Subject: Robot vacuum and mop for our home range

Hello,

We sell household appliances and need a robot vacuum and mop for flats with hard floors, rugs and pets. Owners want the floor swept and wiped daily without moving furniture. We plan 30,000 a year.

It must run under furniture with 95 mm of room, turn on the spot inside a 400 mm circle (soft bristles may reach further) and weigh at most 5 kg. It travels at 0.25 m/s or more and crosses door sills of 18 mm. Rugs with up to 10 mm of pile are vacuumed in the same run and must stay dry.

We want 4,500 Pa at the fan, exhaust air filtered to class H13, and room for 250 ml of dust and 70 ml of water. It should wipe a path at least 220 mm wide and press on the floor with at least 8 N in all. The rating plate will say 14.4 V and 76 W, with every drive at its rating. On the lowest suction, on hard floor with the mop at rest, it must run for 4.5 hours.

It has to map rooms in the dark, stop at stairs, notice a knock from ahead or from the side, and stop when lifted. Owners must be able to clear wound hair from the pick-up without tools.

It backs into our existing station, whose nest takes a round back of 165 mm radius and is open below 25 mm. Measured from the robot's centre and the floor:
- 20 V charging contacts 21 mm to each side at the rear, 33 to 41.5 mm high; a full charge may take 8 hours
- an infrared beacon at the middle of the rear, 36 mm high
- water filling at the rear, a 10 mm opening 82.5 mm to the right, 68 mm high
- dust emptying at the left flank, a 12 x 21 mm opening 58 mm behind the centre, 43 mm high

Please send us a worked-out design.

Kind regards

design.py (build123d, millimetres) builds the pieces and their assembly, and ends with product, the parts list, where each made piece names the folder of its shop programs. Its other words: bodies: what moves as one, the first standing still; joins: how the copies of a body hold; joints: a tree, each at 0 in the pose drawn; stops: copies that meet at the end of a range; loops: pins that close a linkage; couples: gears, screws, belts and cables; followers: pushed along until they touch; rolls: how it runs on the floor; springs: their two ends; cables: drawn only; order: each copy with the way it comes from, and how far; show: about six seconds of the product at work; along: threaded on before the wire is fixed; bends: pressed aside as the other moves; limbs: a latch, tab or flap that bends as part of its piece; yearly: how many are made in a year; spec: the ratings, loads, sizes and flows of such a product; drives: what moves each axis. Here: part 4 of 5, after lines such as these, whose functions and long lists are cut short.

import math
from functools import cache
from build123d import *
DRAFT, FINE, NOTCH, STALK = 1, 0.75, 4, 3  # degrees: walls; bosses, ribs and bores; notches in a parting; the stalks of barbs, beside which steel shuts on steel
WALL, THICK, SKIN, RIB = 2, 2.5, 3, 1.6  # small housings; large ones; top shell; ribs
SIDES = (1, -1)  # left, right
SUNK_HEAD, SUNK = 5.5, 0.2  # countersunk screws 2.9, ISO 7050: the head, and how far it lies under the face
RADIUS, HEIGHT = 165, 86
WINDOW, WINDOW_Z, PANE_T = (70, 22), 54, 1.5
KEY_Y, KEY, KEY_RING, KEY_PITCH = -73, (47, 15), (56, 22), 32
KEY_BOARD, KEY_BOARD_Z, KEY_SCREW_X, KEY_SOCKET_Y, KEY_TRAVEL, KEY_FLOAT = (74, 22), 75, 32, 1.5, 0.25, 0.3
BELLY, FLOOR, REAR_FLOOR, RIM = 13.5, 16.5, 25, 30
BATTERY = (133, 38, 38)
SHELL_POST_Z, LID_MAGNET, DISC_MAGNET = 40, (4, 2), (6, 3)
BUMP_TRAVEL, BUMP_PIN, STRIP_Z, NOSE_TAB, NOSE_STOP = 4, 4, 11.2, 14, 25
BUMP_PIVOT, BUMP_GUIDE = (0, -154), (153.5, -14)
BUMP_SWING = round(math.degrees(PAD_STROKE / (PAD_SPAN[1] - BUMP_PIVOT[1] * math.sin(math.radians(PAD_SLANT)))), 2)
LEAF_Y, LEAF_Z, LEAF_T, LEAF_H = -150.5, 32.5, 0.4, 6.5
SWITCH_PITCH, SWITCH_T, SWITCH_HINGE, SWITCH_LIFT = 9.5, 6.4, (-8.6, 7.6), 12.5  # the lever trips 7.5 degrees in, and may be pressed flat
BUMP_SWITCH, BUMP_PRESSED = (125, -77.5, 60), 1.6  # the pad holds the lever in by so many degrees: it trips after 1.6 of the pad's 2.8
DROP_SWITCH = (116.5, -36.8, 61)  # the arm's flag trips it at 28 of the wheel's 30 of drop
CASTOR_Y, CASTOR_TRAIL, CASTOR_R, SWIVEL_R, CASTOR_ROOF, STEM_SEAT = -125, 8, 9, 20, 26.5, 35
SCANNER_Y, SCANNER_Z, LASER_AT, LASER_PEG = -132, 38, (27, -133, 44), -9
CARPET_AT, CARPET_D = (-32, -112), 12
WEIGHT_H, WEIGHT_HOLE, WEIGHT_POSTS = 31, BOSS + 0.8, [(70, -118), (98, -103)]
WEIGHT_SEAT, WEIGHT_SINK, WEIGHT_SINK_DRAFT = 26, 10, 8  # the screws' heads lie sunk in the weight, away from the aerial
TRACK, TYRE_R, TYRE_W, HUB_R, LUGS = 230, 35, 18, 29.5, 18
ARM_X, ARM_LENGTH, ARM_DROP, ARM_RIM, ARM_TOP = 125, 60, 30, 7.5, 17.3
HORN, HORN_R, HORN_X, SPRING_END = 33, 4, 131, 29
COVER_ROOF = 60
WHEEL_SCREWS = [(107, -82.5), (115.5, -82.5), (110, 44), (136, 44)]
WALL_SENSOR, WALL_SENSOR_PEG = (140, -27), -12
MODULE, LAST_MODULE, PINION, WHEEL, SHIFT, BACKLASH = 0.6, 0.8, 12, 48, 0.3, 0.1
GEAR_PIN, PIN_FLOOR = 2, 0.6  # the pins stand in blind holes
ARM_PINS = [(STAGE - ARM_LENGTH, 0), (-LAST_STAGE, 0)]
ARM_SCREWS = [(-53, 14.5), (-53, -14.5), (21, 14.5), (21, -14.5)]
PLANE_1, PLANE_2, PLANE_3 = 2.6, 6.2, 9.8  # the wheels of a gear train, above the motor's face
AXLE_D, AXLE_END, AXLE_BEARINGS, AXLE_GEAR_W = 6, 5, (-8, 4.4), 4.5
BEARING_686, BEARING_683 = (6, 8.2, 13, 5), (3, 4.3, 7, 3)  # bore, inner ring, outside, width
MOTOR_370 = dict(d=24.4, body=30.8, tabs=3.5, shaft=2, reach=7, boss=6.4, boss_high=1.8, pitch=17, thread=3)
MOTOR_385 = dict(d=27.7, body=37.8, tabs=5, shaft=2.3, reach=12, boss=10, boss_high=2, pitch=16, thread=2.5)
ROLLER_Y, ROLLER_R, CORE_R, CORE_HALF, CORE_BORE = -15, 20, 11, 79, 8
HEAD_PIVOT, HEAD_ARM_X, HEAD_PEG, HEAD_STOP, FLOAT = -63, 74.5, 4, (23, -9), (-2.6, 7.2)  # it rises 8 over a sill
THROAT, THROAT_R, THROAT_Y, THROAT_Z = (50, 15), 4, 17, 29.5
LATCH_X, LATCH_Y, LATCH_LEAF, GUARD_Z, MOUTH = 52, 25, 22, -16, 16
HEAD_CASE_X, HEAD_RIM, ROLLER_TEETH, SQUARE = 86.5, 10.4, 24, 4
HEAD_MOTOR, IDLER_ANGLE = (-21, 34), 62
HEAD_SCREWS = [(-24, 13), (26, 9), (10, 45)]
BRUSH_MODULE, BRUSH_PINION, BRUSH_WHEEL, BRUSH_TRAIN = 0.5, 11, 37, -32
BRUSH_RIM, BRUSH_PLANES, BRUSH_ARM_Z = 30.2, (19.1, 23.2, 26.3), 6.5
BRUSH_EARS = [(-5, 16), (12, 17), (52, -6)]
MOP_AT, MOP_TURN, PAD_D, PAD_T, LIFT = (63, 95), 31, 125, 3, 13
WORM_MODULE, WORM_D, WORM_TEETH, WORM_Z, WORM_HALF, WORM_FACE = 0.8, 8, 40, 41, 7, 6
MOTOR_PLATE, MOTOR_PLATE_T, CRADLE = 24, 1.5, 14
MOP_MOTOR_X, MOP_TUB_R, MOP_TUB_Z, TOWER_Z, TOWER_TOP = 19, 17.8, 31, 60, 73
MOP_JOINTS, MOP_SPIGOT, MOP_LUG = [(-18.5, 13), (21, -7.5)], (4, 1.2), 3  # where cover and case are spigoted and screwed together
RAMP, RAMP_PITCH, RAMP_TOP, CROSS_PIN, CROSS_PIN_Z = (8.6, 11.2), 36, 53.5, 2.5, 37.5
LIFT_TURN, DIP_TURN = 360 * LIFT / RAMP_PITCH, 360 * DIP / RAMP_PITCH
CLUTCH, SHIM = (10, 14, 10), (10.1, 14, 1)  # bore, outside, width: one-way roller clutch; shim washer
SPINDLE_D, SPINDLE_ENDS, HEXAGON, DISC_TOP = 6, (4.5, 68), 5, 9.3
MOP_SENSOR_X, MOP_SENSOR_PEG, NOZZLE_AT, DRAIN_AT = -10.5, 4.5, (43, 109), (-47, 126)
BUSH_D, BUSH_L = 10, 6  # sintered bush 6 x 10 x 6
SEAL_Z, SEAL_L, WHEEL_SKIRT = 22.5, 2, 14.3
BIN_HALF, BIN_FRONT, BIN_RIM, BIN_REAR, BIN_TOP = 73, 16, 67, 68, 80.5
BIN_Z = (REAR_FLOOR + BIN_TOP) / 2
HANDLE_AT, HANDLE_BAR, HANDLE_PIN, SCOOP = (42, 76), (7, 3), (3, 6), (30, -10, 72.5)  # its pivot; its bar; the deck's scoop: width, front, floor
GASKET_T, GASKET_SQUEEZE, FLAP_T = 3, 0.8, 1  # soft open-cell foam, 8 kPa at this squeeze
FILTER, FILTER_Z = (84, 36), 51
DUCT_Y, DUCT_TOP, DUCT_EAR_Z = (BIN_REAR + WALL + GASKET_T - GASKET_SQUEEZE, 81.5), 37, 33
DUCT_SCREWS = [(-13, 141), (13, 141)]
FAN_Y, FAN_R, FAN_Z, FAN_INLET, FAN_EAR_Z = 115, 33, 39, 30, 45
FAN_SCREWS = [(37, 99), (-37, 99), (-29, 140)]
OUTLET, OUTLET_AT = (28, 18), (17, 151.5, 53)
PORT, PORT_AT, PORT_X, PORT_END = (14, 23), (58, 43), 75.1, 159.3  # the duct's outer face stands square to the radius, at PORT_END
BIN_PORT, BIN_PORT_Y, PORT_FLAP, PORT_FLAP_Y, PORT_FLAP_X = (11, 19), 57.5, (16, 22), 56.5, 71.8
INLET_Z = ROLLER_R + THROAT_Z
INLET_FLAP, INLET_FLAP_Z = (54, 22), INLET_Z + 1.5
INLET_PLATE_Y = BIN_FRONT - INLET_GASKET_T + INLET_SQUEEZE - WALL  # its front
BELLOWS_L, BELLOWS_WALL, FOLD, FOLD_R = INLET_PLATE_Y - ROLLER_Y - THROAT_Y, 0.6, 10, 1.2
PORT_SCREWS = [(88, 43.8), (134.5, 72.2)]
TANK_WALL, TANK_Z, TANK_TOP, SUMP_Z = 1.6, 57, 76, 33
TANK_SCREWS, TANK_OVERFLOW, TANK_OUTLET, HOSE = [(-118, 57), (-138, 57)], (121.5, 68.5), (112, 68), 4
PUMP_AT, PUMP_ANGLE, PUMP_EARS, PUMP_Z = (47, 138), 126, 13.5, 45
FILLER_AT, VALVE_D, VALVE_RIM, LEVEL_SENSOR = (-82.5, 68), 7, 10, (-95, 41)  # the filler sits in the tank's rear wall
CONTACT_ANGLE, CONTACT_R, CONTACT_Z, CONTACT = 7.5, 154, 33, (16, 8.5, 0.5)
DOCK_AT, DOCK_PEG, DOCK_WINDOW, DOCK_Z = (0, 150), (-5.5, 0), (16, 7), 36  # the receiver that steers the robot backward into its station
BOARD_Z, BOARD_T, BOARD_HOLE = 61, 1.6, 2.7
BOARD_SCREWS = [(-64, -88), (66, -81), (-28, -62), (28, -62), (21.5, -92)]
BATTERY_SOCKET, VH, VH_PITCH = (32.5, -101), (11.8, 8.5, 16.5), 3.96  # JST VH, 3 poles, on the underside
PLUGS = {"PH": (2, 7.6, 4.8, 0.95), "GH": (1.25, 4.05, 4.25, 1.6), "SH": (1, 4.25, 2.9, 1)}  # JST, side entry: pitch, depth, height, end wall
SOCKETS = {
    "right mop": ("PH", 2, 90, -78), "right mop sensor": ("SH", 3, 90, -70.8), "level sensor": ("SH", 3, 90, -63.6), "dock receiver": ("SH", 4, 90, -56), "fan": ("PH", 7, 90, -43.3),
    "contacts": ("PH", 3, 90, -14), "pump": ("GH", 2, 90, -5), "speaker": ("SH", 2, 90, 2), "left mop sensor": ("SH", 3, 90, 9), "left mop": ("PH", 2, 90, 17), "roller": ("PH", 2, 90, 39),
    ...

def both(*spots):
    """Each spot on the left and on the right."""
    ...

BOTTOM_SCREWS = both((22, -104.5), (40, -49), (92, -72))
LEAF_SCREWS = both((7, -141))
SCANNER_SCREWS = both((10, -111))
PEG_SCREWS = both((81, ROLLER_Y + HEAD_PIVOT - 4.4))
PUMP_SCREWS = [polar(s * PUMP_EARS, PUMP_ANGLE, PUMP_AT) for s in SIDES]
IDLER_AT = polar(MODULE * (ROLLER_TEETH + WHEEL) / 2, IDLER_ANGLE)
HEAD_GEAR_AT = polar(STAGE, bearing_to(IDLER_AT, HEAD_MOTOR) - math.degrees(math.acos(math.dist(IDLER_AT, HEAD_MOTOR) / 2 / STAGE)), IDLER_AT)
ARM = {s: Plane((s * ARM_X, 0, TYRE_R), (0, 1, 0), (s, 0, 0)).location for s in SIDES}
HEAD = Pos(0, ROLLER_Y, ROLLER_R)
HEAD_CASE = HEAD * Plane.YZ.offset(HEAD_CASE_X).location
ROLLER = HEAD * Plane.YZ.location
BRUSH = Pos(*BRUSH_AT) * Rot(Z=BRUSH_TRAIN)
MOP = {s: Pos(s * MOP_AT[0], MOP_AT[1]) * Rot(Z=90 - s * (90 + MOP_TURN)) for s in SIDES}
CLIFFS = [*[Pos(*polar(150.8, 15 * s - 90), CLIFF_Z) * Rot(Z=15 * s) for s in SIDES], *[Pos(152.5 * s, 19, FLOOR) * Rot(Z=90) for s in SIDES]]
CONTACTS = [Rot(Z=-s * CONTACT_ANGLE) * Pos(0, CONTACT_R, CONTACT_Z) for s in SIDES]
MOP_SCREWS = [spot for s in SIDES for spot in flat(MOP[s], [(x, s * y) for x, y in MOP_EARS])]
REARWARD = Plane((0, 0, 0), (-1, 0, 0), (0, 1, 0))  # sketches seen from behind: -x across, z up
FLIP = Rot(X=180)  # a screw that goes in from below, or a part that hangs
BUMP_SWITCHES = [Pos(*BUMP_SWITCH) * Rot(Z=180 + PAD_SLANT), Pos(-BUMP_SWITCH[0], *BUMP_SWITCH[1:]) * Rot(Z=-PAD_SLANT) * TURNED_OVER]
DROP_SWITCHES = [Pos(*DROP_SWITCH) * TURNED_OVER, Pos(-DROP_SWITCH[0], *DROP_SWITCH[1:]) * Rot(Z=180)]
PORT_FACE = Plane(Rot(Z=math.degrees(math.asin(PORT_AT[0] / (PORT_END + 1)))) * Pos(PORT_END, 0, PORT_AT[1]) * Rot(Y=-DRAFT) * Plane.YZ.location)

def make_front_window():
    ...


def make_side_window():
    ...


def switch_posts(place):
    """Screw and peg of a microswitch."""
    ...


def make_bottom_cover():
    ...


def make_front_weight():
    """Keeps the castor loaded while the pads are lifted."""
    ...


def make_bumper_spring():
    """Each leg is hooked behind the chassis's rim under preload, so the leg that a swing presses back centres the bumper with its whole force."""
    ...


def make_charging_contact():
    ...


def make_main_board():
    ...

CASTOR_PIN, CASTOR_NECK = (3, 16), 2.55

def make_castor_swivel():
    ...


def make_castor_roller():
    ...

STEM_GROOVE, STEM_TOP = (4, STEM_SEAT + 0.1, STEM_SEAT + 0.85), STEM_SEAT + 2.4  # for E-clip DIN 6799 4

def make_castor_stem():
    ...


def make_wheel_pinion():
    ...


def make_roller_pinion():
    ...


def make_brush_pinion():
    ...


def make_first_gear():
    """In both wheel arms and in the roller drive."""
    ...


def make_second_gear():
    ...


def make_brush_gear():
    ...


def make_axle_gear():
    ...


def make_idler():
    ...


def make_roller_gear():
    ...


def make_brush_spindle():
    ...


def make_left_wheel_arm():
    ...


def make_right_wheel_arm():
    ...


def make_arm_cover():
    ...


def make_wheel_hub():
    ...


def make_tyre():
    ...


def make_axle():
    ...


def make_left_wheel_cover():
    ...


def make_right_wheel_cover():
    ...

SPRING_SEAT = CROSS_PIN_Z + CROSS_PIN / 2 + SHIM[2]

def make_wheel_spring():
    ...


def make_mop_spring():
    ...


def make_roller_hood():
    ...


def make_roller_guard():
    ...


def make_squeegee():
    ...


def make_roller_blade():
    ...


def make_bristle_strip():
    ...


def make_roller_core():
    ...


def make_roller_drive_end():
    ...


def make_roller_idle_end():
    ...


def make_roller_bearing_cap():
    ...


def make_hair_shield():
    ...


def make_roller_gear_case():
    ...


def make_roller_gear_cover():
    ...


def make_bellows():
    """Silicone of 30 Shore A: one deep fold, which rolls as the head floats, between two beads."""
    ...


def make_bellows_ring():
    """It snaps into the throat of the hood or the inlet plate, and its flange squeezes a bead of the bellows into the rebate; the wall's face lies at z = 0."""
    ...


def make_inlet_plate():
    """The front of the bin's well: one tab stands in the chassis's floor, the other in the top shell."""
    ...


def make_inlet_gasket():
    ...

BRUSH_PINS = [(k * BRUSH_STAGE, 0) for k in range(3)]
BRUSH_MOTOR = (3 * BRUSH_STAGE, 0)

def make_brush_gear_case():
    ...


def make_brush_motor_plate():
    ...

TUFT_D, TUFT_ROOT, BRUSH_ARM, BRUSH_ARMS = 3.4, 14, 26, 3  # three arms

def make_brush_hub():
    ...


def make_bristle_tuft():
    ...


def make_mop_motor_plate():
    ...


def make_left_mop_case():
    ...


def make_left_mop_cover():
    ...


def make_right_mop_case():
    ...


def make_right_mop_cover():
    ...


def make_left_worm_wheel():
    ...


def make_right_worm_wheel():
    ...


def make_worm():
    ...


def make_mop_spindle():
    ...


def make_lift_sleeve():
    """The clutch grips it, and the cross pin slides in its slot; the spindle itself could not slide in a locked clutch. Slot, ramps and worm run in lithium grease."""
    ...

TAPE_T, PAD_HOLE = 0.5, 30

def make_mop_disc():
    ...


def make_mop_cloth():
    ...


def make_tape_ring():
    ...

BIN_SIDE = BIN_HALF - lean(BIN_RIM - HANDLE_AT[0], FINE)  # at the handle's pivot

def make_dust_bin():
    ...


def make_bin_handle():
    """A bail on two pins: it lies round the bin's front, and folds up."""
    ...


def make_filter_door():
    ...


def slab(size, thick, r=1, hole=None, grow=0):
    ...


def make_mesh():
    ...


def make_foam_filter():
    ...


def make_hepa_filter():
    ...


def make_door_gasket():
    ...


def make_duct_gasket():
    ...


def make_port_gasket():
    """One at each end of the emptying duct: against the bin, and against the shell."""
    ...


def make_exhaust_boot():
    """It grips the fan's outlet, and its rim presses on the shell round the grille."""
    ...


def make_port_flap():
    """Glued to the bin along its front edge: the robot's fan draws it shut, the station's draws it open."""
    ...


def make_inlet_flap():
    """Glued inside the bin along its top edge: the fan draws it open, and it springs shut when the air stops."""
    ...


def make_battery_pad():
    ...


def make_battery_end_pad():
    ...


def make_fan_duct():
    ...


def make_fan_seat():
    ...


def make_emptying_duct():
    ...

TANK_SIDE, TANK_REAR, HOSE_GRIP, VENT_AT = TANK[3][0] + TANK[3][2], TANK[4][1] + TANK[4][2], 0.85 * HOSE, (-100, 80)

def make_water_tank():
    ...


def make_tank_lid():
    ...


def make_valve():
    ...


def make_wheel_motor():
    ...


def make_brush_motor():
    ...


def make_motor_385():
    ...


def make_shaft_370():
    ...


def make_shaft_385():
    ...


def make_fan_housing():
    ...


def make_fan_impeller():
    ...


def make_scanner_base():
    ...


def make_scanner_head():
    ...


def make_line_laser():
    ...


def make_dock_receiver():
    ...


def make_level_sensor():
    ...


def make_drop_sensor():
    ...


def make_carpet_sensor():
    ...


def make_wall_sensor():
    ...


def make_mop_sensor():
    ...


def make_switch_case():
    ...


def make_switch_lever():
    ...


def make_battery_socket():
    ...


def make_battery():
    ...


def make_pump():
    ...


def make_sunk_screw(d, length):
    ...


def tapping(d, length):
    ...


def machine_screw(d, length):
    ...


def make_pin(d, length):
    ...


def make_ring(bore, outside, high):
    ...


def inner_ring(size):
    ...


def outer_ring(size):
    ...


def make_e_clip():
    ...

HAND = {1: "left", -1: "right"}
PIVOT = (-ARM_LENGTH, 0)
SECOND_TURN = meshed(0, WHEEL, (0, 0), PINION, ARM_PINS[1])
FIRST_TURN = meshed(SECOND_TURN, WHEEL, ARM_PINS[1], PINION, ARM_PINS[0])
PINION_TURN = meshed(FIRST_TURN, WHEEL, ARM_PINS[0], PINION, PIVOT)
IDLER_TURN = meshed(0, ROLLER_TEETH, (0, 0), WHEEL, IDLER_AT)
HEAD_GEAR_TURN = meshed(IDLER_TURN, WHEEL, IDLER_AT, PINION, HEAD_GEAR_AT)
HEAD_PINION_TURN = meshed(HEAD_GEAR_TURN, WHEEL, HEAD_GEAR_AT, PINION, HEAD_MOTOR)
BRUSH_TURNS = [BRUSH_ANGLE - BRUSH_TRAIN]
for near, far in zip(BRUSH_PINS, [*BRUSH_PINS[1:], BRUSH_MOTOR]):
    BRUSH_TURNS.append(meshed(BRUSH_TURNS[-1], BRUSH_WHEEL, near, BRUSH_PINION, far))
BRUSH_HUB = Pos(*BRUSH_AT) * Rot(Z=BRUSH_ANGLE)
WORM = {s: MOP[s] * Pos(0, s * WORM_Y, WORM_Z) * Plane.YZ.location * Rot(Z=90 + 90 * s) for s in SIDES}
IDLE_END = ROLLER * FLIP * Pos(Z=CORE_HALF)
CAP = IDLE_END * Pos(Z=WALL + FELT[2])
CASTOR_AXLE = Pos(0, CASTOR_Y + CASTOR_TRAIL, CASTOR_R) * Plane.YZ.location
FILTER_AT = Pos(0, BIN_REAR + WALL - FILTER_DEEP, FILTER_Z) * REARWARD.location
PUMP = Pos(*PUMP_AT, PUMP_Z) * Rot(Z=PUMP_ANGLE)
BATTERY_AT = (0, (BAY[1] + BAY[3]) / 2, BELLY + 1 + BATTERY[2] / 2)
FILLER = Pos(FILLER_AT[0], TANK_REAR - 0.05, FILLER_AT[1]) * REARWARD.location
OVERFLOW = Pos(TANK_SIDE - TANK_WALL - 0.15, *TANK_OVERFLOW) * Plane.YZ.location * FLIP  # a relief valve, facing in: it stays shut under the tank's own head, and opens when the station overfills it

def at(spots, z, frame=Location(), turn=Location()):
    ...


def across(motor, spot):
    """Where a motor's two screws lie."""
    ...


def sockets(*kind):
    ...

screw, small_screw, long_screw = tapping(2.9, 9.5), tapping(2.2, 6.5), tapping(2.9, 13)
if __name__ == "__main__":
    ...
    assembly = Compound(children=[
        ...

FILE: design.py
        Location() * make_front_window(),  # Front window-1
        Location() * make_side_window(),  # Side window-1
        Pos(0, LEAF_Y, LEAF_Z) * make_bumper_spring(),  # Bumper spring-1
        *[p * small_screw for p in at(LEAF_SCREWS, LEAF_Z + LEAF_T)],  # Spring screw
        *[p * make_switch_case() for p in BUMP_SWITCHES],  # Bumper switch
        *[p * Pos(*SWITCH_HINGE) * Rot(Z=SWITCH_LIFT - BUMP_PRESSED) * make_switch_lever() for p in BUMP_SWITCHES],  # Bumper switch lever
        *[p * make_switch_case() for p in DROP_SWITCHES],  # Wheel switch
        *[p * Pos(*SWITCH_HINGE) * Rot(Z=SWITCH_LIFT) * make_switch_lever() for p in DROP_SWITCHES],  # Wheel switch lever
        *[Pos(*switch_posts(p)[0], w[2] + SWITCH_T) * tapping(2.2, 13) for w, places in ((BUMP_SWITCH, BUMP_SWITCHES), (DROP_SWITCH, DROP_SWITCHES)) for p in places],  # Switch screw
        Location() * make_bottom_cover(),  # Bottom cover-1
        *[p * make_sunk_screw(2.9, 9.5) for p in at(BOTTOM_SCREWS, BELLY - THICK + SUNK, turn=FLIP)],  # Bottom screw
        Pos(*BATTERY_AT) * make_battery(),  # Battery-1
        *[Pos(*BATTERY_AT) * Rot(X=turn) * Pos(Z=BATTERY[1] / 2) * make_battery_pad() for turn in (0, 90, -90)],  # Battery pad
        *[Pos(*BATTERY_AT) * Rot(Y=90 * s) * Pos(Z=BATTERY[0] / 2) * make_battery_end_pad() for s in SIDES],  # Battery end pad
        Pos(Z=FLOOR) * make_front_weight(),  # Front weight-1
        *[p * make_ring(3.2, 9, 0.8) for p in at(WEIGHT_POSTS, FLOOR + WEIGHT_SEAT)],  # Weight washer
        *[p * screw for p in at(WEIGHT_POSTS, FLOOR + WEIGHT_SEAT + 0.8)],  # Weight screw

        Pos(0, CASTOR_Y) * make_castor_swivel(),  # Castor swivel-1
        Pos(0, CASTOR_Y) * make_castor_stem(),  # Castor stem-1
        Pos(0, CASTOR_Y, STEM_GROOVE[1]) * make_e_clip(),  # Castor clip-1
        CASTOR_AXLE * make_castor_roller(),  # Castor roller-1
        CASTOR_AXLE * Pos(Z=-CASTOR_PIN[1] / 2) * make_pin(*CASTOR_PIN),  # Castor pin-1

        ARM[1] * make_left_wheel_arm(),  # Left wheel arm-1
        ARM[-1] * make_right_wheel_arm(),  # Right wheel arm-1
        *[ARM[s] * make_arm_cover() for s in SIDES],  # Arm cover
        *[p * small_screw for s in SIDES for p in at(ARM_SCREWS, ARM_RIM + WALL, ARM[s])],  # Arm screw
        *[ARM[s] * Pos(*PIVOT) * make_wheel_motor() for s in SIDES],  # Wheel motor
        *[ARM[s] * Pos(*PIVOT) * make_shaft_370() for s in SIDES],  # Wheel motor shaft
        *[p * machine_screw(3, 5) for s in SIDES for p in at(across(MOTOR_370, PIVOT), WALL, ARM[s])],  # Wheel motor screw
        *[ARM[s] * Pos(*PIVOT, 2.3) * Rot(Z=PINION_TURN) * make_wheel_pinion() for s in SIDES],  # Wheel pinion
        *[ARM[s] * Pos(*ARM_PINS[0], PLANE_1) * Rot(Z=FIRST_TURN) * make_first_gear() for s in SIDES],  # First gear
        *[ARM[s] * Pos(*ARM_PINS[1], PLANE_2) * Rot(Z=SECOND_TURN) * make_second_gear() for s in SIDES],  # Second gear
        *[p * make_pin(GEAR_PIN, 16) for s in SIDES for p in at(ARM_PINS, PIN_FLOOR, ARM[s])],  # Arm pin
        *[ARM[s] * make_axle_gear() for s in SIDES],  # Axle gear
        *[ARM[s] * make_axle() for s in SIDES],  # Axle
        *[ARM[s] * Pos(Z=z) * inner_ring(BEARING_686) for s in SIDES for z in AXLE_BEARINGS],  # Axle bearing inner
        *[ARM[s] * Pos(Z=z) * outer_ring(BEARING_686) for s in SIDES for z in AXLE_BEARINGS],  # Axle bearing outer
        *[ARM[s] * make_wheel_hub() for s in SIDES],  # Wheel hub
        *[ARM[s] * make_tyre() for s in SIDES],  # Tyre
        Location() * make_left_wheel_cover(),  # Left wheel cover-1
        Location() * make_right_wheel_cover(),  # Right wheel cover-1
        *[p * screw for p in at(both(*WHEEL_SCREWS), TYRE_R + THICK)],  # Wheel cover screw
        *[Pos(s * HORN_X, HORN_R - ARM_LENGTH, TYRE_R + HORN) * REARWARD.location * make_wheel_spring() for s in SIDES],  # Wheel spring

        HEAD * make_roller_hood(),  # Roller hood-1
        HEAD * make_roller_guard(),  # Roller guard-1
        ROLLER * Pos(16.5, GUARD_Z) * make_squeegee(),  # Squeegee-1
        Pos(0, INLET_PLATE_Y - BELLOWS_L / 2, INLET_Z) * REARWARD.location * make_bellows(),  # Bellows-1
        HEAD * Pos(0, THROAT_Y, THROAT_Z) * Rot(X=FINE) * REARWARD.location * FLIP * make_bellows_ring(),  # Bellows ring-1
        Pos(0, INLET_PLATE_Y, INLET_Z) * REARWARD.location * make_bellows_ring(),  # Bellows ring-2
        Location() * make_inlet_plate(),  # Inlet plate-1
        Pos(0, INLET_PLATE_Y + WALL, INLET_Z) * REARWARD.location * make_inlet_gasket(),  # Inlet gasket-1
        *[p * make_ring(2.7, 8, 0.8) for p in at(PEG_SCREWS, ROLLER_R + 2.2)],  # Peg washer
        *[p * small_screw for p in at(PEG_SCREWS, ROLLER_R + 3)],  # Peg screw
        HEAD_CASE * make_roller_gear_case(),  # Roller gear case-1
        HEAD_CASE * Pos(Z=HEAD_RIM) * make_roller_gear_cover(),  # Roller gear cover-1
        *[p * small_screw for p in at(HEAD_SCREWS, HEAD_RIM + WALL, HEAD_CASE)],  # Gear cover screw
        *[p * small_screw for p in at(HEAD_SCREWS[:2], -WALL, HEAD_CASE, FLIP)],  # Hood screw
        HEAD_CASE * Pos(*HEAD_MOTOR) * make_motor_385(),  # Roller motor-1
        HEAD_CASE * Pos(*HEAD_MOTOR) * make_shaft_385(),  # Roller motor shaft-1
        *[p * machine_screw(2.5, 5) for p in at(across(MOTOR_385, HEAD_MOTOR), WALL, HEAD_CASE)],  # Roller motor screw
        HEAD_CASE * Pos(*HEAD_MOTOR, 2.3) * Rot(Z=HEAD_PINION_TURN) * make_roller_pinion(),  # Roller pinion-1
        HEAD_CASE * Pos(*HEAD_GEAR_AT, PLANE_1) * Rot(Z=HEAD_GEAR_TURN) * make_first_gear(),  # First gear-3
        HEAD_CASE * Pos(*IDLER_AT, PLANE_2) * Rot(Z=IDLER_TURN) * make_idler(),  # Idler-1
        *[p * make_pin(GEAR_PIN, 12) for p in at([HEAD_GEAR_AT, IDLER_AT], PIN_FLOOR, HEAD_CASE)],  # Roller gear pin
        HEAD_CASE * make_roller_gear(),  # Roller gear-1
        HEAD_CASE * Pos(Z=-BEARING_686[3] / 2) * inner_ring(BEARING_686),  # Drive bearing inner-1
        HEAD_CASE * Pos(Z=-BEARING_686[3] / 2) * outer_ring(BEARING_686),  # Drive bearing outer-1
        ROLLER * make_roller_core(),  # Roller core-1
        *[ROLLER * Rot(Z=30 + 120 * k) * make_roller_blade() for k in range(3)],  # Roller blade
        *[ROLLER * Rot(Z=90 + 120 * k) * make_bristle_strip() for k in range(3)],  # Bristle strip
        ROLLER * Pos(Z=CORE_HALF) * make_roller_drive_end(),  # Roller drive end-1
        IDLE_END * make_roller_idle_end(),  # Roller idle end-1
        *[p * Pos(Z=WALL) * make_hair_shield() for p in (ROLLER * Pos(Z=CORE_HALF), IDLE_END)],  # Hair shield
        IDLE_END * Pos(Z=-2) * make_pin(3, 10),  # Roller pin-1
        CAP * make_roller_bearing_cap(),  # Roller bearing cap-1
        CAP * Pos(Z=1) * inner_ring(BEARING_683),  # Idle bearing inner-1
        CAP * Pos(Z=1) * outer_ring(BEARING_683),  # Idle bearing outer-1

        BRUSH * make_brush_gear_case(),  # Brush gear case-1
        BRUSH * make_brush_motor_plate(),  # Brush motor plate-1
        *[p * long_screw for p in at(BRUSH_EARS, BRUSH_RIM + WALL, BRUSH)],  # Brush drive screw
        BRUSH * Pos(*BRUSH_MOTOR, BRUSH_RIM + WALL) * FLIP * make_brush_motor(),  # Brush motor-1
        BRUSH * Pos(*BRUSH_MOTOR, BRUSH_RIM + WALL) * FLIP * make_shaft_370(),  # Brush motor shaft-1
        *[p * machine_screw(3, 5) for p in at(across(MOTOR_370, BRUSH_MOTOR), BRUSH_RIM, BRUSH, FLIP)],  # Brush motor screw
        BRUSH * Pos(*BRUSH_MOTOR, BRUSH_PLANES[2] - 0.5) * Rot(Z=BRUSH_TURNS[3]) * make_brush_pinion(),  # Brush pinion-1
        *[BRUSH * Pos(*BRUSH_PINS[k], BRUSH_PLANES[k] + 2.5) * Rot(Z=BRUSH_TURNS[k]) * FLIP * make_brush_gear() for k in (1, 2)],  # Brush gear
        *[p * make_pin(GEAR_PIN, 14) for p in at(BRUSH_PINS, FLOOR + 0.7, BRUSH)],  # Brush pin
        BRUSH_HUB * make_brush_spindle(),  # Brush spindle-1
        BRUSH * Pos(Z=FLOOR + WALL - BUSH_L) * make_ring(SPINDLE_D, BUSH_D, BUSH_L),  # Brush bush-1
        BRUSH_HUB * make_brush_hub(),  # Brush hub-1
        *[BRUSH_HUB * Rot(Z=360 * k / BRUSH_ARMS) * make_bristle_tuft() for k in range(BRUSH_ARMS)],  # Bristle tuft
        BRUSH_HUB * Pos(Z=BRUSH_ARM_Z - 1.5) * FLIP * small_screw,  # Brush screw-1

        MOP[1] * make_left_mop_case(),  # Left mop case-1
        MOP[-1] * make_right_mop_case(),  # Right mop case-1
        MOP[1] * make_left_mop_cover(),  # Left mop cover-1
        MOP[-1] * make_right_mop_cover(),  # Right mop cover-1
        MOP[1] * make_left_worm_wheel(),  # Left worm wheel-1
        MOP[-1] * make_right_worm_wheel(),  # Right worm wheel-1
        *[p * long_screw for p in at(MOP_SCREWS, WORM_Z + WALL)],  # Mop drive screw
        *[p * small_screw for s in SIDES for p in at([(x, s * y) for x, y in MOP_JOINTS], WORM_Z + MOP_LUG, MOP[s])],  # Mop cover screw
        *[WORM[s] * make_worm() for s in SIDES],  # Worm
        *[WORM[s] * Pos(Z=MOP_MOTOR_X) * FLIP * make_motor_385() for s in SIDES],  # Mop motor
        *[WORM[s] * Pos(Z=MOP_MOTOR_X) * FLIP * make_shaft_385() for s in SIDES],  # Mop motor shaft
        *[WORM[s] * Pos(Z=MOP_MOTOR_X - MOTOR_PLATE_T) * make_mop_motor_plate() for s in SIDES],  # Mop motor plate
        *[p * machine_screw(2.5, 4) for s in SIDES for p in at(across(MOTOR_385, (0, 0)), MOP_MOTOR_X - MOTOR_PLATE_T, WORM[s], FLIP)],  # Mop motor screw
        *[MOP[s] * make_mop_spindle() for s in SIDES],  # Mop spindle
        *[MOP[s] * Pos(-11, 0, CROSS_PIN_Z) * Plane.YZ.location * make_pin(CROSS_PIN, 22) for s in SIDES],  # Cross pin
        *[MOP[s] * Pos(Z=CROSS_PIN_Z + CROSS_PIN / 2) * make_ring(*SHIM) for s in SIDES],  # Spring washer
        *[MOP[s] * make_lift_sleeve() for s in SIDES],  # Lift sleeve
        *[MOP[s] * Pos(Z=SPRING_SEAT) * make_mop_spring() for s in SIDES],  # Mop spring
        *[MOP[s] * Pos(Z=MOP_TUB_Z - BUSH_L) * make_ring(SPINDLE_D, BUSH_D, BUSH_L) for s in SIDES],  # Mop bush
        *[MOP[s] * Pos(Z=SEAL_Z) * make_ring(SPINDLE_D, BUSH_D, SEAL_L) for s in SIDES],  # Lip seal
        *[MOP[s] * Pos(Z=TOWER_Z) * make_ring(*CLUTCH) for s in SIDES],  # One-way clutch
        *[MOP[s] * Pos(MOP_SENSOR_X, 0, TOWER_TOP) * make_mop_sensor() for s in SIDES],  # Mop position sensor
        *[MOP[s] * Pos(MOP_SENSOR_X, 0, TOWER_TOP + WALL) * small_screw for s in SIDES],  # Mop sensor screw
        *[MOP[s] * make_mop_disc() for s in SIDES],  # Mop disc
        *[MOP[s] * Pos(Z=SPINDLE_ENDS[0] - DISC_MAGNET[1]) * make_pin(*DISC_MAGNET) for s in SIDES],  # Disc magnet
        *[MOP[s] * Pos(Z=PAD_T + TAPE_T) * make_tape_ring() for s in SIDES],  # Hook tape
        *[MOP[s] * Pos(Z=PAD_T) * make_tape_ring() for s in SIDES],  # Loop tape
        *[MOP[s] * make_mop_cloth() for s in SIDES],  # Mop cloth

        Location() * make_dust_bin(),  # Dust bin-1
        Location() * make_bin_handle(),  # Bin handle-1
        *[Pos(s * (BIN_SIDE - 3.3), *HANDLE_AT) * Rot(Y=90 * s) * make_pin(*HANDLE_PIN) for s in SIDES],  # Handle pin
        Pos(0, BIN_FRONT + WALL, INLET_FLAP_Z) * REARWARD.location * make_inlet_flap(),  # Inlet flap-1
        Pos(PORT_FLAP_X, PORT_FLAP_Y, PORT_AT[1]) * Plane.YZ.location * make_port_flap(),  # Port flap-1
        Location() * make_filter_door(),  # Filter door-1
        Pos(0, BIN_REAR - 1.5, BIN_Z) * REARWARD.location * make_door_gasket(),  # Door gasket-1
        FILTER_AT * make_mesh(),  # Mesh filter-1
        FILTER_AT * Pos(Z=0.5) * make_foam_filter(),  # Foam filter-1
        FILTER_AT * Pos(Z=3.5) * make_hepa_filter(),  # HEPA filter-1
        Location() * make_fan_duct(),  # Fan duct-1
        Pos(0, DUCT_Y[0] - GASKET_T, FILTER_Z) * REARWARD.location * make_duct_gasket(),  # Duct gasket-1
        Pos(0, FAN_Y, DUCT_TOP) * make_fan_seat(),  # Fan seat-1
        Pos(0, FAN_Y) * make_fan_housing(),  # Fan housing-1
        Pos(0, FAN_Y) * make_fan_impeller(),  # Fan impeller-1
        *[p * screw for p in at(FAN_SCREWS, FAN_EAR_Z + THICK)],  # Fan screw
        Location() * make_exhaust_boot(),  # Exhaust boot-1
        Location() * make_emptying_duct(),  # Emptying duct-1
        *[p * make_port_gasket() for p in (Pos(PORT_X - GASKET_T, *PORT_AT) * Plane.YZ.location, PORT_FACE.location)],  # Port gasket
        *[p * screw for p in at(DUCT_SCREWS + PORT_SCREWS, DUCT_EAR_Z + WALL)],  # Duct screw
        Location() * make_water_tank(),  # Water tank-1
        Pos(Z=TANK_TOP) * make_tank_lid(),  # Tank lid-1
        Pos(*VENT_AT, TANK_TOP + TANK_WALL) * slab((8, 8), 0.2, 3),  # Tank vent-1
        *[p * screw for p in at(TANK_SCREWS, REAR_FLOOR - THICK, turn=FLIP)],  # Tank screw
        FILLER * make_valve(),  # Filler valve-1
        OVERFLOW * make_valve(),  # Overflow valve-1
        Pos(*LEVEL_SENSOR, DUCT_EAR_Z) * make_level_sensor(),  # Level sensor-1
        Pos(*DOCK_AT, CONTACT_Z) * make_dock_receiver(),  # Dock receiver-1
        *[p * screw for p in at([LEVEL_SENSOR], DUCT_EAR_Z + THICK) + at([DOCK_AT], CONTACT_Z + THICK)],  # Sensor screw
        PUMP * make_pump(),  # Water pump-1
        *[p * screw for p in at(PUMP_SCREWS, PUMP_Z + THICK)],  # Pump screw

        Pos(Z=BOARD_Z) * make_main_board(),  # Main board-1
        *[p * small_screw for p in at(BOARD_SCREWS, BOARD_Z + BOARD_T)],  # Board screw
        *sockets("GH", 2),  # Socket GH 2 pole
        *sockets("PH", 2),  # Socket PH 2 pole
        *sockets("PH", 3),  # Socket PH 3 pole
        *sockets("PH", 4),  # Socket PH 4 pole
        *sockets("PH", 5),  # Socket PH 5 pole
        *sockets("PH", 6),  # Socket PH 6 pole
        *sockets("PH", 7),  # Socket PH 7 pole
        *sockets("SH", 2),  # Socket SH 2 pole
        *sockets("SH", 3),  # Socket SH 3 pole
        *sockets("SH", 4),  # Socket SH 4 pole
        Pos(*BATTERY_SOCKET, BOARD_Z) * make_battery_socket(),  # Battery socket-1
        Pos(0, SCANNER_Y, SCANNER_Z) * make_scanner_base(),  # Laser scanner base-1
        Pos(0, SCANNER_Y, SCANNER_Z) * make_scanner_head(),  # Laser scanner head-1
        *[p * make_line_laser() for p in at(both(LASER_AT[:2]), LASER_AT[2])],  # Line laser
        *[p * screw for p in at(SCANNER_SCREWS, SCANNER_Z + THICK) + at(both(LASER_AT[:2]), LASER_AT[2] + THICK)],  # Laser screw
        *[c * make_drop_sensor() for c in CLIFFS],  # Drop sensor
        Pos(*CARPET_AT, FLOOR) * make_carpet_sensor(),  # Carpet sensor-1
        Pos(-WALL_SENSOR[0], WALL_SENSOR[1], COVER_ROOF) * make_wall_sensor(),  # Wall sensor-1
        Pos(-WALL_SENSOR[0], WALL_SENSOR[1], COVER_ROOF + WALL) * small_screw,  # Wall sensor screw-1
        *[c * make_charging_contact() for c in CONTACTS],  # Charging contact
        *[c * Pos(Z=CONTACT[2]) * screw for c in CONTACTS],  # Contact screw
    ])


# ---------------------------------------------------------------- the product
UP, DOWN, FRONT, REAR, LEFT, RIGHT = [0, 0, 1], [0, 0, -1], [0, -1, 0], [0, 1, 0], [1, 0, 0], [-1, 0, 0]
WHITE, BLACK, GREY, NATURAL = "white plastic", "black plastic", "dark grey plastic", "#e9e4d4 plastic"
ACETAL = "acetal (POM)"


def copies(name, *numbers):
    """Copies by their numbers; one number alone means the first so many."""
    return [f"{name}-{k}" for k in (range(1, numbers[0] + 1) if len(numbers) == 1 else range(numbers[0], numbers[1] + 1))]


def point(place, x=0, y=0, z=0):
    return [round(v, 3) for v in (place * Pos(x, y, z)).position]


def way(place, x=0, y=0, z=0):
    return [round(b - a, 4) for a, b in zip(place.position, (place * Pos(x, y, z)).position)]


def made(material, finish, *names, **more):
    return {name: {"folder": name.lower().replace(" ", "_"), "material": material, "finish": finish, **more} for name in names}


def bought(what, *names, **more):
    return {name: {"bought": what, **more} for name in names}


def unit(what, material, finish, grams, name, **more):
    return bought(what, name, material=material, finish=finish, grams=grams, **more)


def motor(what, size, grams, name):
    threads = [{"male": False, "d": size["thread"], "pitch": {3: 0.5, 2.5: 0.45}[size["thread"]], "from": [x, y, 0], "to": [x, y, -4]} for x, y in across(size, (0, 0))]
    return {**unit(what, "steel", "zinc steel", grams, name, threads=threads), **unit(what, "steel", "steel", round(size["shaft"] ** 2 * 0.07, 2), f"{name} shaft")}


SWITCH, TACT = "snap-action microswitch with hinge lever, 19.8 x 10.2 x 6.4, 5 A", "tactile switch 6 x 6 x 5, surface mount, 1.6 N"
FAN = "centrifugal blower 14.4 V 40 W, 5000 Pa at 32000 rpm, brushless motor with driver and speed encoder"
SCANNER = "laser scanner 5 V 1.5 W, 360 rpm, with motor and angle encoder"
SOCKET_KINDS = {kind: [socket[:2] for socket in SOCKETS.values()].count(kind) for kind in sorted({socket[:2] for socket in SOCKETS.values()})}

PIECES = {
    **made("PC-ABS", WHITE, "Chassis", "Top shell", "Lid", "Bumper", "Bumper strip", "Bottom cover", "Left wheel cover", "Right wheel cover", "Wheel hub", "Fan duct", "Emptying duct", "Mop disc"),
    **made("PC-ABS", "light grey plastic", "Roller hood", "Roller guard", "Bin handle", "Inlet plate", "Bellows ring"),
    **made("PC-ABS", BLACK, "Roller core"),
    **made("PC-ABS", GREY, "Roller drive end", "Roller idle end"),
    **made("PA6-GF30", GREY, "Left wheel arm", "Right wheel arm", "Arm cover"),
    **made("PA6-GF30", BLACK, "Roller gear case", "Roller gear cover", "Brush gear case", "Brush motor plate"),
    **made("galvanised steel DX51D", "zinc steel", "Mop motor plate"),
    **made("ABS", "#2b2b2e chrome", "Key ring"),
    **made("PC", WHITE, "Key"),
    **made("PC", "#1d1b22 plastic", "Front window", "Side window"),
    **made("PC", "clear", "Dust bin", "Filter door"),
    **made("PP", "#dfe8ea plastic", "Water tank", "Tank lid"),
    **made("PA6-GF30", BLACK, "Left mop case", "Right mop case", "Left mop cover", "Right mop cover"),
    **made(ACETAL, NATURAL, "First gear", "Axle gear", "Roller gear", "Brush gear", "Left worm wheel", "Right worm wheel"),
    **made("PA6", NATURAL, "Wheel pinion", "Roller pinion", "Brush pinion", "Second gear", "Idler", "Brush spindle"),
    **made(ACETAL, WHITE, "Castor swivel"),
    **made(ACETAL, GREY, "Roller bearing cap"),
    **made("PA6", BLACK, "Castor roller"),
    **made("PA6", "#3f403e plastic", "Brush hub"),
    **made("TPE", "black rubber", "Tyre", "Squeegee"),
    **made("TPE", "#b03028 rubber", "Roller blade"),
    **made("silicone", "grey rubber", "Bellows", "Fan seat", "Exhaust boot"),
    **made("rubber EPDM", "black rubber", "Port flap", "Inlet flap"),
    **made("foam", "dark grey foam", "Door gasket", "Duct gasket", "Port gasket", "Inlet gasket", "Foam filter", "Battery pad", "Battery end pad"),
    **made("felt", "grey felt", "Hair shield"),
    **made("fabric", "light grey fabric", "Mop cloth"),
    **made("sintered steel", "blackened steel", "Front weight"),
    **made("stainless spring steel 301", "stainless steel", "Bumper spring", flexible=True),
    **made("phosphor bronze", "gold", "Charging contact"),
    **made("spring steel", "steel", "Wheel spring"),
    **made("stainless steel 304", "stainless steel", "Mop spring"),
    **made("cold-heading steel C10C", "zinc steel", "Castor stem"),
    **made("cold-heading steel C10C", "blackened steel", "Axle"),
    **made("stainless steel 430", "stainless steel", "Mop spindle"),
    **made("bearing steel 100Cr6", "steel", "Lift sleeve"),
    **made("brass C360", "brass", "Worm"),
    **made("FR4", "green", "Main board", "Key board"),
    **bought("TAPPING 2.9x9.5", "Shell screw", "Key screw", "Sensor screw", "Weight screw", "Wheel cover screw", "Fan screw", "Duct screw", "Tank screw", "Pump screw", "Laser screw", "Contact screw"),
    **bought("TAPPING 2.9x13", "Brush drive screw", "Mop drive screw"),
    **bought("TAPPING 2.2x6.5", "Bumper screw", "Spring screw", "Arm screw", "Peg screw", "Gear cover screw", "Hood screw", "Brush screw", "Mop cover screw", "Mop sensor screw", "Wall sensor screw", "Board screw"),
    **bought("TAPPING 2.2x13", "Switch screw"),
    **unit("countersunk tapping screw ISO 7050 2.9 x 9.5", "steel", "zinc steel", 0.4, "Bottom screw", threads=[{"male": True, "d": 2.9, "pitch": -1.1, "from": [0, 0, -1.3], "to": [0, 0, -9.5]}]),
    **bought("ISO7045 M3x5", "Wheel motor screw", "Brush motor screw"),  # all motor screws are set with thread lock
    **bought("ISO7045 M2.5x5", "Roller motor screw"), **bought("ISO7045 M2.5x4", "Mop motor screw"),
    **bought("ISO2338 2x16", "Arm pin"), **bought("ISO2338 2x12", "Roller gear pin"), **bought("ISO2338 2x14", "Brush pin"),
    **bought("ISO2338 2.5x22", "Cross pin"), **bought("ISO2338 3x16", "Castor pin"), **bought("DIN6799 4", "Castor clip"),
    **unit("steel pin 3 x 6, one end knurled", "steel", "steel", 0.33, "Handle pin"), **unit("steel pin 3 x 10, one end knurled", "steel", "steel", 0.55, "Roller pin"),
    **unit("shim washer 10 x 14 x 1", "steel", "steel", 0.6, "Spring washer"),
    **bought("MAGNET 4x2", "Lid magnet", "Deck magnet"), **bought("MAGNET 6x3", "Disc magnet"),
    **bought("BEARING 686", "Axle bearing inner", "Axle bearing outer", "Drive bearing inner", "Drive bearing outer"),
    **bought("BEARING 683", "Idle bearing inner", "Idle bearing outer"),
    **unit("large washer ISO7093 M3, 9 x 0.8", "steel", "zinc steel", 0.35, "Weight washer"),
    **unit("large washer ISO7093 M2.5, 8 x 0.8", "steel", "zinc steel", 0.28, "Peg washer"),
    **bought("sintered bronze bush 6 x 10 x 6", "Brush bush", "Mop bush", material="sintered bronze", finish="bronze", grams=2),
    **unit("shaft lip seal 6 x 10 x 2", "rubber NBR", "black rubber", 0.2, "Lip seal"),
    **unit("one-way roller clutch 10 x 14 x 10, with knurled cup for plastic housings", "steel", "steel", 3.8, "One-way clutch"),
    **motor("brushed DC motor 370, 14.4 V, 6500 rpm, 0.004 N m, knurled shaft, with Hall encoder", MOTOR_370, 56, "Wheel motor"),
    **motor("brushed DC motor 370, 14.4 V, 6500 rpm, 0.004 N m, knurled shaft", MOTOR_370, 51, "Brush motor"),
    **motor("brushed DC motor 385, 14.4 V, 9500 rpm, 0.009 N m, knurled shaft", MOTOR_385, 75, "Roller motor"),
    **motor("brushed DC motor 385, 14.4 V, 9500 rpm, 0.009 N m", MOTOR_385, 75, "Mop motor"),
    **unit(FAN, "PBT-GF30", BLACK, 150, "Fan housing"), **unit(FAN, "PBT-GF30", GREY, 30, "Fan impeller"),
    **unit(SCANNER, "PC", BLACK, 35, "Laser scanner base"), **unit(SCANNER, "PC", "#1d1b22 plastic", 20, "Laser scanner head"),
    **unit("line laser ranging module 3.3 V 0.1 W, with its own line receiver and serial output", "PC", BLACK, 4, "Line laser"),
    **unit("twin infrared dock receiver 3.3 V, 38 kHz", "PC", "#1d1b22 plastic", 2, "Dock receiver"),
    **unit("capacitive water level sensor 3.3 V, 40 long, reads through the wall", "PC", BLACK, 2, "Level sensor"),
    **unit("infrared drop sensor 3.3 V in a clear case", "PC", GREY, 2, "Drop sensor"),
    **unit("ultrasonic carpet sensor 3.3 V, 300 kHz", "aluminium", "aluminium", 3, "Carpet sensor"),
    **unit("infrared wall distance sensor 3.3 V", "PC", BLACK, 2, "Wall sensor"),
    **unit("reflective optical position sensor 3.3 V", "PC", BLACK, 0.4, "Mop position sensor"),
    **bought(SWITCH, "Bumper switch", "Wheel switch", material="pbt", finish=BLACK, grams=1.6),
    **bought(SWITCH, "Bumper switch lever", "Wheel switch lever", material="stainless steel 301", finish="stainless steel", grams=0.15),
    **unit(TACT, "pa6", BLACK, 0.25, "Key switch"), **unit(TACT, "pom", "grey plastic", 0.03, "Key switch button"),
    **unit("JST PH side-entry socket with plug, 4 poles", "PA6", NATURAL, 0.6, "Key socket"),
    **{k: v for family, n in SOCKET_KINDS for k, v in unit(f"JST {family} side-entry socket with plug, {n} poles", "PA6", NATURAL, round(0.075 * PLUGS[family][0] * n, 2), f"Socket {family} {n} pole").items()},
    **unit("JST VH latching socket with plug, 3 poles, 10 A", "PA6", NATURAL, 1.5, "Battery socket"),
    **unit("lithium-ion battery pack 14.4 V 5.2 Ah, 4S2P 18650, with protection board and thermistor", "lithium cells", "#1f6fd0 plastic", 400, "Battery"),
    **unit("diaphragm water pump 14.4 V 1 W, two outlets with spring-loaded anti-siphon valves", "PP", GREY, 25, "Water pump"),
    **unit("duckbill check valve, grommet type for a 7 mm hole, with barbed spigot for hose 2 x 4", "silicone", "grey rubber", 0.3, "Filler valve"),
    **unit("preloaded relief valve, opens at 3 kPa, grommet type for a 7 mm hole, with barbed spigot for hose 2 x 4", "silicone", "grey rubber", 0.3, "Overflow valve"),
    **unit("weld-on vent membrane 8 x 8 on a PP fleece, passes air but no water", "PP", "white", 0.02, "Tank vent"),
    **unit("voice loudspeaker 28 mm, 8 ohm, 0.5 W", "steel", "zinc steel", 5.5, "Speaker"),
    **unit("pleated H13 air filter cartridge 84 x 36 x 10", "filter paper", "white", 12, "HEPA filter"),
    **unit("nylon mesh air filter 84 x 36", "nylon mesh", "grey", 0.6, "Mesh filter"),
    **unit("nylon bristle strip with T foot, 158 long", "nylon bristles", "black", 4, "Bristle strip"),
    **unit("nylon bristle tuft, 64 long", "nylon bristles", "#4b4c4a", 0.4, "Bristle tuft"),
    **bought("hook-and-loop fastener ring 112 x 60", "Hook tape", "Loop tape", material="fabric", finish="white fabric", grams=2),
}


def put(names, side=None, travel=30, **more):
    return {"put": [names] if isinstance(names, str) else names, **({"from": side, "travel": travel} if side else {}), **more}


def group(name, steps, side=None, travel=90, **more):
    return [{"group": name, "steps": steps}, put(f"@{name}", side, travel, **more)]


def hinge(name, on, place, axis, **more):
    return {"name": name, "type": "hinge", "on": on, "moves": name, "at": place, "axis": axis, **more}


def train(joints, gears, ratios):
    """Spur stages from the output back to the motor."""
    return [{"follows": b, "drive": a, "ratio": -ratio, "between": [gb, ga]} for a, b, ga, gb, ratio in zip(joints, joints[1:], gears, gears[1:], ratios)]


def drive(joint, name, k, rated, peak, speed, **more):
    return {"joint": joint, "by": [f"{name}-{k}", f"{name} shaft-{k}"], "rated": rated, "peak": peak, "speed": speed, **more}


bodies, joints, joins, loops, couples, followers, stops, springs, drives = {"frame": ["Chassis-1"]}, [], [], [], [], [], [], [], []
wheel_steps, mop_steps, pad_steps = [], [], []

for k, s in enumerate(SIDES, 1):
    side, out, inward = HAND[s], [s, 0, 0], [-s, 0, 0]
    one = lambda *names: [f"{name}-{k}" for name in names]
    two = lambda name: copies(name, 2 * k - 1, 2 * k)
    arm, cover, case, lid, wheel = (f"{side.title()} {name}-1" for name in ("wheel arm", "wheel cover", "mop case", "mop cover", "worm wheel"))
    inner, outer = two("Axle bearing inner"), two("Axle bearing outer")

    # Wheel module
    chain = [f"{side} wheel", f"{side} second gear", f"{side} first gear", f"{side} wheel rotor"]
    bodies |= {f"{side} arm": [arm, *one("Arm cover", "Wheel motor"), *copies("Arm screw", 4 * k - 3, 4 * k), *two("Wheel motor screw"), *two("Arm pin"), *outer],
               chain[0]: [*one("Axle", "Axle gear", "Wheel hub", "Tyre"), *inner], chain[1]: one("Second gear"), chain[2]: one("First gear"), chain[3]: one("Wheel motor shaft", "Wheel pinion"),
               f"{side} wheel switch": one("Wheel switch lever"), f"{side} bumper switch": one("Bumper switch lever")}
    joints += [hinge(f"{side} arm", "frame", point(ARM[s], *PIVOT), RIGHT, range=[0, ARM_DROP], lifted=True),
               *[hinge(name, f"{side} arm", point(ARM[s], *spot), LEFT) for name, spot in zip(chain, [(0, 0), *ARM_PINS[::-1], PIVOT])],
               hinge(f"{side} wheel switch", "frame", point(DROP_SWITCHES[k - 1], *SWITCH_HINGE, SWITCH_T / 2), way(DROP_SWITCHES[k - 1], z=-1), range=[0, SWITCH_LIFT]),
               hinge(f"{side} bumper switch", "frame", point(BUMP_SWITCHES[k - 1], *SWITCH_HINGE, SWITCH_T / 2), way(BUMP_SWITCHES[k - 1], z=-1), range=[-BUMP_PRESSED, SWITCH_LIFT - BUMP_PRESSED])]
    couples += train(chain, one("Axle gear", "Second gear", "First gear", "Wheel pinion"), [WHEEL / PINION] * 3)
    followers += [{"joint": f"{side} wheel switch", "between": [*one("Wheel switch lever"), arm], "toward": -1},
                  {"joint": f"{side} bumper switch", "between": [*one("Bumper switch lever"), "Bumper-1"], "toward": -1}]
    stops += [*[{"joint": f"{side} arm", "at": end, "between": [arm, cover]} for end in (0, ARM_DROP)], {"joint": "bumper.turn", "at": s * BUMP_SWING, "between": ["Bumper-1", cover]}]
    springs += [{"copy": f"Wheel spring-{k}", "from": [f"{side} arm", [s * HORN_X, HORN_R - ARM_LENGTH, TYRE_R + HORN]], "to": ["frame", [s * HORN_X, SPRING_END, TYRE_R + HORN]]}]
    drives += [drive(chain[0], "Wheel motor", k, 0.15, 0.6, 490)]
    joins += [*[[part, arm, "press"] for part in two("Arm pin") + outer], *[[part, f"Axle-{k}", "press"] for part in one("Axle gear", "Wheel hub") + inner],
              [*one("Wheel pinion", "Wheel motor shaft"), "press"], [*one("Tyre", "Wheel hub"), "overmould"]]
    wheel_steps += group(f"{side} wheel module", [
        put(arm), put([inner[0], outer[0]], inward),
        # One bearing is pressed on the bare axle first; the other's inner ring then lies on the anvil, and so do the axle's ends for gear and hub
        *group(f"{side} axle", [put(one("Axle")), put([inner[1], outer[1]], out)], out, 45),
        put(two("Arm pin"), out), put(one("Wheel motor", "Wheel motor shaft"), inward, 45), put(two("Wheel motor screw"), out),
        *[put(name, out) for name in one("Wheel pinion", "First gear", "Second gear", "Axle gear")],
        *group(f"{side} tyred wheel", [put(one("Wheel hub")), put(one("Tyre"), in_place="poured")], inward, 50),
        put(one("Arm cover"), out), put(copies("Arm screw", 4 * k - 3, 4 * k), out)], UP)

    # Mop drive. Run forward, the ramps' end walls drive the cross pin. Run backward, the clutch holds the sleeve, and the ramps lift the pin along its slot.
    spin, lift, sleeve, rotor, centre = f"{side} mop", f"{side} mop lift", f"{side} lift sleeve", f"{side} mop rotor", point(MOP[s], z=CROSS_PIN_Z)
    bodies |= {spin: [wheel], sleeve: one("Lift sleeve"), lift: one("Mop spindle", "Cross pin", "Spring washer", "Mop disc", "Disc magnet", "Hook tape", "Loop tape", "Mop cloth"), rotor: one("Mop motor shaft", "Worm")}
    joints += [hinge(spin, "frame", centre, [0, 0, s]), hinge(rotor, "frame", point(WORM[s]), way(WORM[s], z=1)), hinge(sleeve, spin, centre, [0, 0, s], range=[-DIP_TURN, LIFT_TURN], lifted=True),
               {"name": lift, "type": "screw", "on": spin, "moves": lift, "at": centre, "axis": [0, 0, s], "pitch": s * RAMP_PITCH, "range": [-DIP_TURN, LIFT_TURN], "lifted": True}]
    loops += [{"between": [sleeve, lift], "type": "slot", "at": point(MOP[s], x=3.5, z=CROSS_PIN_Z), "axis": way(MOP[s], x=1), "along": UP}]
    couples += [{"follows": rotor, "drive": spin, "ratio": WORM_TEETH, "between": [f"Worm-{k}", wheel]}]
    stops += [{"joint": joint, "at": end, "between": [f"Cross pin-{k}", wheel]} for joint in (lift, sleeve) for end in (-DIP_TURN, LIFT_TURN)]
    springs += [{"copy": f"Mop spring-{k}", "from": [lift, point(MOP[s], z=SPRING_SEAT)], "to": ["frame", point(MOP[s], z=TOWER_Z)]}]
    drives += [drive(spin, "Mop motor", k, 0.15, 0.5, 600)]
    joins += [[*one("Worm", "Mop motor shaft"), "press"], [*one("Cross pin", "Mop spindle"), "press"], *[[part, case, "press"] for part in one("Mop bush", "Lip seal")],
              [*one("One-way clutch"), lid, "press"], [*one("Disc magnet", "Mop disc"), "glue"], [*one("Disc magnet", "Mop spindle"), "magnet"], [*one("Hook tape", "Mop disc"), "glue"],
              [*one("Mop cloth", "Loop tape"), "sew"]]
    mop_steps += group(f"{side} mop drive", [
        put(case), put(one("Mop bush"), UP), put(one("Lip seal"), DOWN),
        *group(f"{side} worm motor", [put(one("Mop motor", "Mop motor shaft")), *[put(part, way(WORM[s], z=-1)) for part in (one("Mop motor plate"), two("Mop motor screw"), one("Worm"))]], UP, 40),
        put(wheel, UP, 30, lead=round(math.pi * WORM_MODULE * WORM_TEETH * WORM_D / WORM_MODULE), at=centre),
        *group(f"{side} spindle", [put(one("Mop spindle")), put(one("Cross pin"), way(MOP[s], x=1))], UP, 60), *[put(part, UP, 40) for part in one("Lift sleeve", "Spring washer", "Mop spring")],
        *group(f"{side} tower", [put(lid), put(one("One-way clutch"), DOWN, 40), put(one("Mop position sensor"), UP), put(one("Mop sensor screw"), UP)], UP, 40),
        put(two("Mop cover screw"), UP, 40)], UP)
    pad_steps += group(f"{side} pad", [put(one("Mop disc")), *[put(part, DOWN) for part in (one("Disc magnet"), one("Hook tape", "Loop tape"), one("Mop cloth"))]], DOWN, 20)

ROLLER_CHAIN, BRUSH_CHAIN = ["roller", "roller idler", "roller first gear", "roller rotor"], ["side brush", "brush second gear", "brush first gear", "brush rotor"]
FILTERS, FLAPS = ["Mesh filter-1", "Foam filter-1", "HEPA filter-1"], ["Inlet flap-1", "Port flap-1"]
ROLLER_PARTS, BATTERY_PADS = [*copies("Roller blade", 3), *copies("Bristle strip", 3)], [*copies("Battery pad", 3), *copies("Battery end pad", 2)]
bodies |= {
    "bumper": ["Bumper-1", "Bumper strip-1", "Front window-1", "Side window-1", *copies("Bumper screw", 6)],
    "lid": ["Lid-1", *copies("Lid magnet", 4)], "bin": ["Dust bin-1", "Filter door-1", "Door gasket-1", *FLAPS, *copies("Handle pin", 2), *FILTERS], "bin handle": ["Bin handle-1"],
    "key": ["Key-1", *copies("Key switch button", 2)],  # the key lies loose on both buttons, and rocks to press one
    "castor swivel": ["Castor swivel-1", "Castor stem-1", "Castor clip-1", "Castor pin-1"], "castor roller": ["Castor roller-1"],
    "roller head": ["Roller hood-1", "Roller guard-1", "Squeegee-1", "Bellows ring-1", "Roller gear case-1", "Roller gear cover-1", "Roller motor-1", "Drive bearing outer-1", "Idle bearing outer-1",
                    "Roller bearing cap-1", *copies("Gear cover screw", 3), *copies("Hood screw", 2), *copies("Roller motor screw", 2), *copies("Roller gear pin", 2)],
    "roller": ["Roller core-1", "Roller gear-1", "Roller drive end-1", "Roller idle end-1", "Roller pin-1", "Drive bearing inner-1", "Idle bearing inner-1", *ROLLER_PARTS, *copies("Hair shield", 2)],
    "roller idler": ["Idler-1"], "roller first gear": ["First gear-3"], "roller rotor": ["Roller motor shaft-1", "Roller pinion-1"],
    "side brush": ["Brush spindle-1", "Brush hub-1", "Brush screw-1", *copies("Bristle tuft", BRUSH_ARMS)],
    "brush second gear": ["Brush gear-1"], "brush first gear": ["Brush gear-2"], "brush rotor": ["Brush motor shaft-1", "Brush pinion-1"],
    "fan": ["Fan impeller-1"], "scanner": ["Laser scanner head-1"]}
joints += [
    {"name": "bumper", "type": "turn-slide", "on": "frame", "moves": "bumper", "at": [*BUMP_PIVOT, BELLY], "axis": REAR, "about": UP, "range": {"slide": [0, BUMP_TRAVEL], "turn": [-BUMP_SWING, BUMP_SWING]}},
    # The lid lifts right off its four magnets; the bin's weight, the gaskets and the lid keep the bin in its well
    {"name": "lid", "type": "slide", "on": "frame", "moves": "lid", "at": [0, 0, HEIGHT], "axis": UP, "range": [0, 90], "loose": True, "holds_by": ["Lid magnet-1", "Deck magnet-1"]},
    {"name": "bin", "type": "slide", "on": "frame", "moves": "bin", "at": [0, BIN_RIM, BIN_Z], "axis": UP, "range": [0, 60], "comes_out": True, "after": {"lid": 90}},
    hinge("bin handle", "bin", [0, *HANDLE_AT], RIGHT, range=[0, 157], after={"lid": 90}),
    {"name": "key", "type": "slide", "on": "frame", "moves": "key", "at": [0, KEY_Y, HEIGHT], "axis": DOWN, "range": [0, KEY_TRAVEL]},
    hinge("castor swivel", "frame", [0, CASTOR_Y, CASTOR_ROOF], UP), hinge("castor roller", "castor swivel", point(CASTOR_AXLE), LEFT),
    hinge("roller head", "frame", point(HEAD, y=HEAD_PIVOT), LEFT, range=list(FLOAT), lifted=True, holds_by="load"),
    *[hinge(name, "roller head", point(HEAD_CASE, *spot), LEFT) for name, spot in zip(ROLLER_CHAIN, [(0, 0), IDLER_AT, HEAD_GEAR_AT, HEAD_MOTOR])],
    *[hinge(name, "frame", point(BRUSH, *spot, BRUSH_PLANES[0]), UP) for name, spot in zip(BRUSH_CHAIN, [*BRUSH_PINS, BRUSH_MOTOR])],
    hinge("fan", "frame", [0, FAN_Y, OUTLET_AT[2]], UP), hinge("scanner", "frame", [0, SCANNER_Y, WINDOW_Z], UP)]
couples += [*train(ROLLER_CHAIN, ["Roller gear-1", "Idler-1", "First gear-3", "Roller pinion-1"], [ROLLER_TEETH / WHEEL, WHEEL / PINION, WHEEL / PINION]),
            *train(BRUSH_CHAIN, ["Brush spindle-1", "Brush gear-1", "Brush gear-2", "Brush pinion-1"], [BRUSH_WHEEL / BRUSH_PINION] * 3)]
stops += [{"joint": "roller head", "at": FLOAT[0], "between": ["Roller hood-1", "Chassis-1"]}, {"joint": "roller head", "at": FLOAT[1], "between": ["Roller hood-1", "Top shell-1"]},
          {"joint": "bin handle", "at": 0, "between": ["Bin handle-1", "Top shell-1"]},
          *[{"joint": "bumper.slide", "at": end, "between": [part, "Chassis-1"]} for end, part in ((0, "Bumper strip-1"), (BUMP_TRAVEL, "Bumper-1"))]]
drives += [drive("roller", "Roller motor", 1, 0.06, 0.25, 5400), drive("side brush", "Brush motor", 1, 0.03, 0.15, 960),
           {"joint": "fan", "by": ["Fan housing-1", "Fan impeller-1"], "rated": 0.007, "peak": 0.011, "speed": 192000},
           {"joint": "scanner", "by": ["Laser scanner base-1", "Laser scanner head-1"], "rated": 0.001, "peak": 0.003, "speed": 2160}]
ALL_SOCKETS = [copy for (family, n), count in SOCKET_KINDS.items() for copy in copies(f"Socket {family} {n} pole", count)]
joins += [
    *[[part, host, how] for host, how, parts in (
        ("Lid-1", "glue", copies("Lid magnet", 4)), ("Top shell-1", "glue", [*copies("Deck magnet", 4), "Speaker-1"]), ("Water tank-1", "snap", ["Filler valve-1", "Overflow valve-1"]),
        ("Bumper-1", "glue", ["Front window-1", "Side window-1"]), ("Key board-1", "solder", ["Key socket-1", *copies("Key switch", 2)]), ("Main board-1", "solder", [*ALL_SOCKETS, "Battery socket-1"]),
        ("Chassis-1", "glue", [*copies("Drop sensor", 4), "Carpet sensor-1", "Fan duct-1", "Emptying duct-1"]), ("Battery-1", "glue", BATTERY_PADS),
        ("Castor swivel-1", "press", ["Castor stem-1"]), ("Castor swivel-1", "snap", ["Castor pin-1"]), ("Dust bin-1", "glue", FLAPS), ("Dust bin-1", "press", copies("Handle pin", 2)),
        ("Castor stem-1", "snap", ["Castor clip-1"]), ("Roller hood-1", "snap", ["Roller guard-1"]), ("Roller hood-1", "snap", ["Bellows ring-1"]), ("Roller guard-1", "glue", ["Squeegee-1"]),
        ("Inlet plate-1", "snap", ["Bellows ring-2"]), ("Bellows-1", "snap", ["Bellows ring-2"]), ("Inlet plate-1", "glue", ["Inlet gasket-1"]),
        ("Roller gear case-1", "press", ["Drive bearing outer-1", *copies("Roller gear pin", 2)]), ("Roller motor shaft-1", "press", ["Roller pinion-1"]),
        ("Roller gear-1", "press", ["Drive bearing inner-1"]), ("Roller core-1", "glue", ["Roller drive end-1", "Roller idle end-1"]),
        ("Roller drive end-1", "press", ["Hair shield-1"]), ("Roller idle end-1", "press", ["Hair shield-2"]), ("Roller pin-1", "press", ["Roller idle end-1", "Idle bearing inner-1"]),
        ("Roller bearing cap-1", "press", ["Idle bearing outer-1"]), ("Brush gear case-1", "press", ["Brush bush-1"]), ("Brush motor plate-1", "press", copies("Brush pin", 3)),
        ("Brush motor shaft-1", "press", ["Brush pinion-1"]), ("Brush hub-1", "glue", copies("Bristle tuft", BRUSH_ARMS)), ("Dust bin-1", "snap", ["Filter door-1"]),
        ("Filter door-1", "snap", ["HEPA filter-1"]), ("Filter door-1", "glue", ["Door gasket-1"]), ("Tank lid-1", "weld", ["Tank vent-1"]), ("Fan duct-1", "glue", ["Duct gasket-1"]), ("Fan housing-1", "press", ["Exhaust boot-1"]),
        ("Emptying duct-1", "glue", copies("Port gasket", 2)), ("Water tank-1", "weld", ["Tank lid-1"])) for part in parts]]

ORDER = [
    put("Chassis-1"), put([*copies("Drop sensor", 4), "Carpet sensor-1"], UP, 60),
    *group("castor", [put("Castor swivel-1"), put("Castor stem-1", DOWN), *group("castor roller", [put("Castor roller-1"), put("Castor pin-1", LEFT)], DOWN, 20)], DOWN, 40),
    put("Castor clip-1", path=[[0, -6, 0], [0, 0, 40]]),
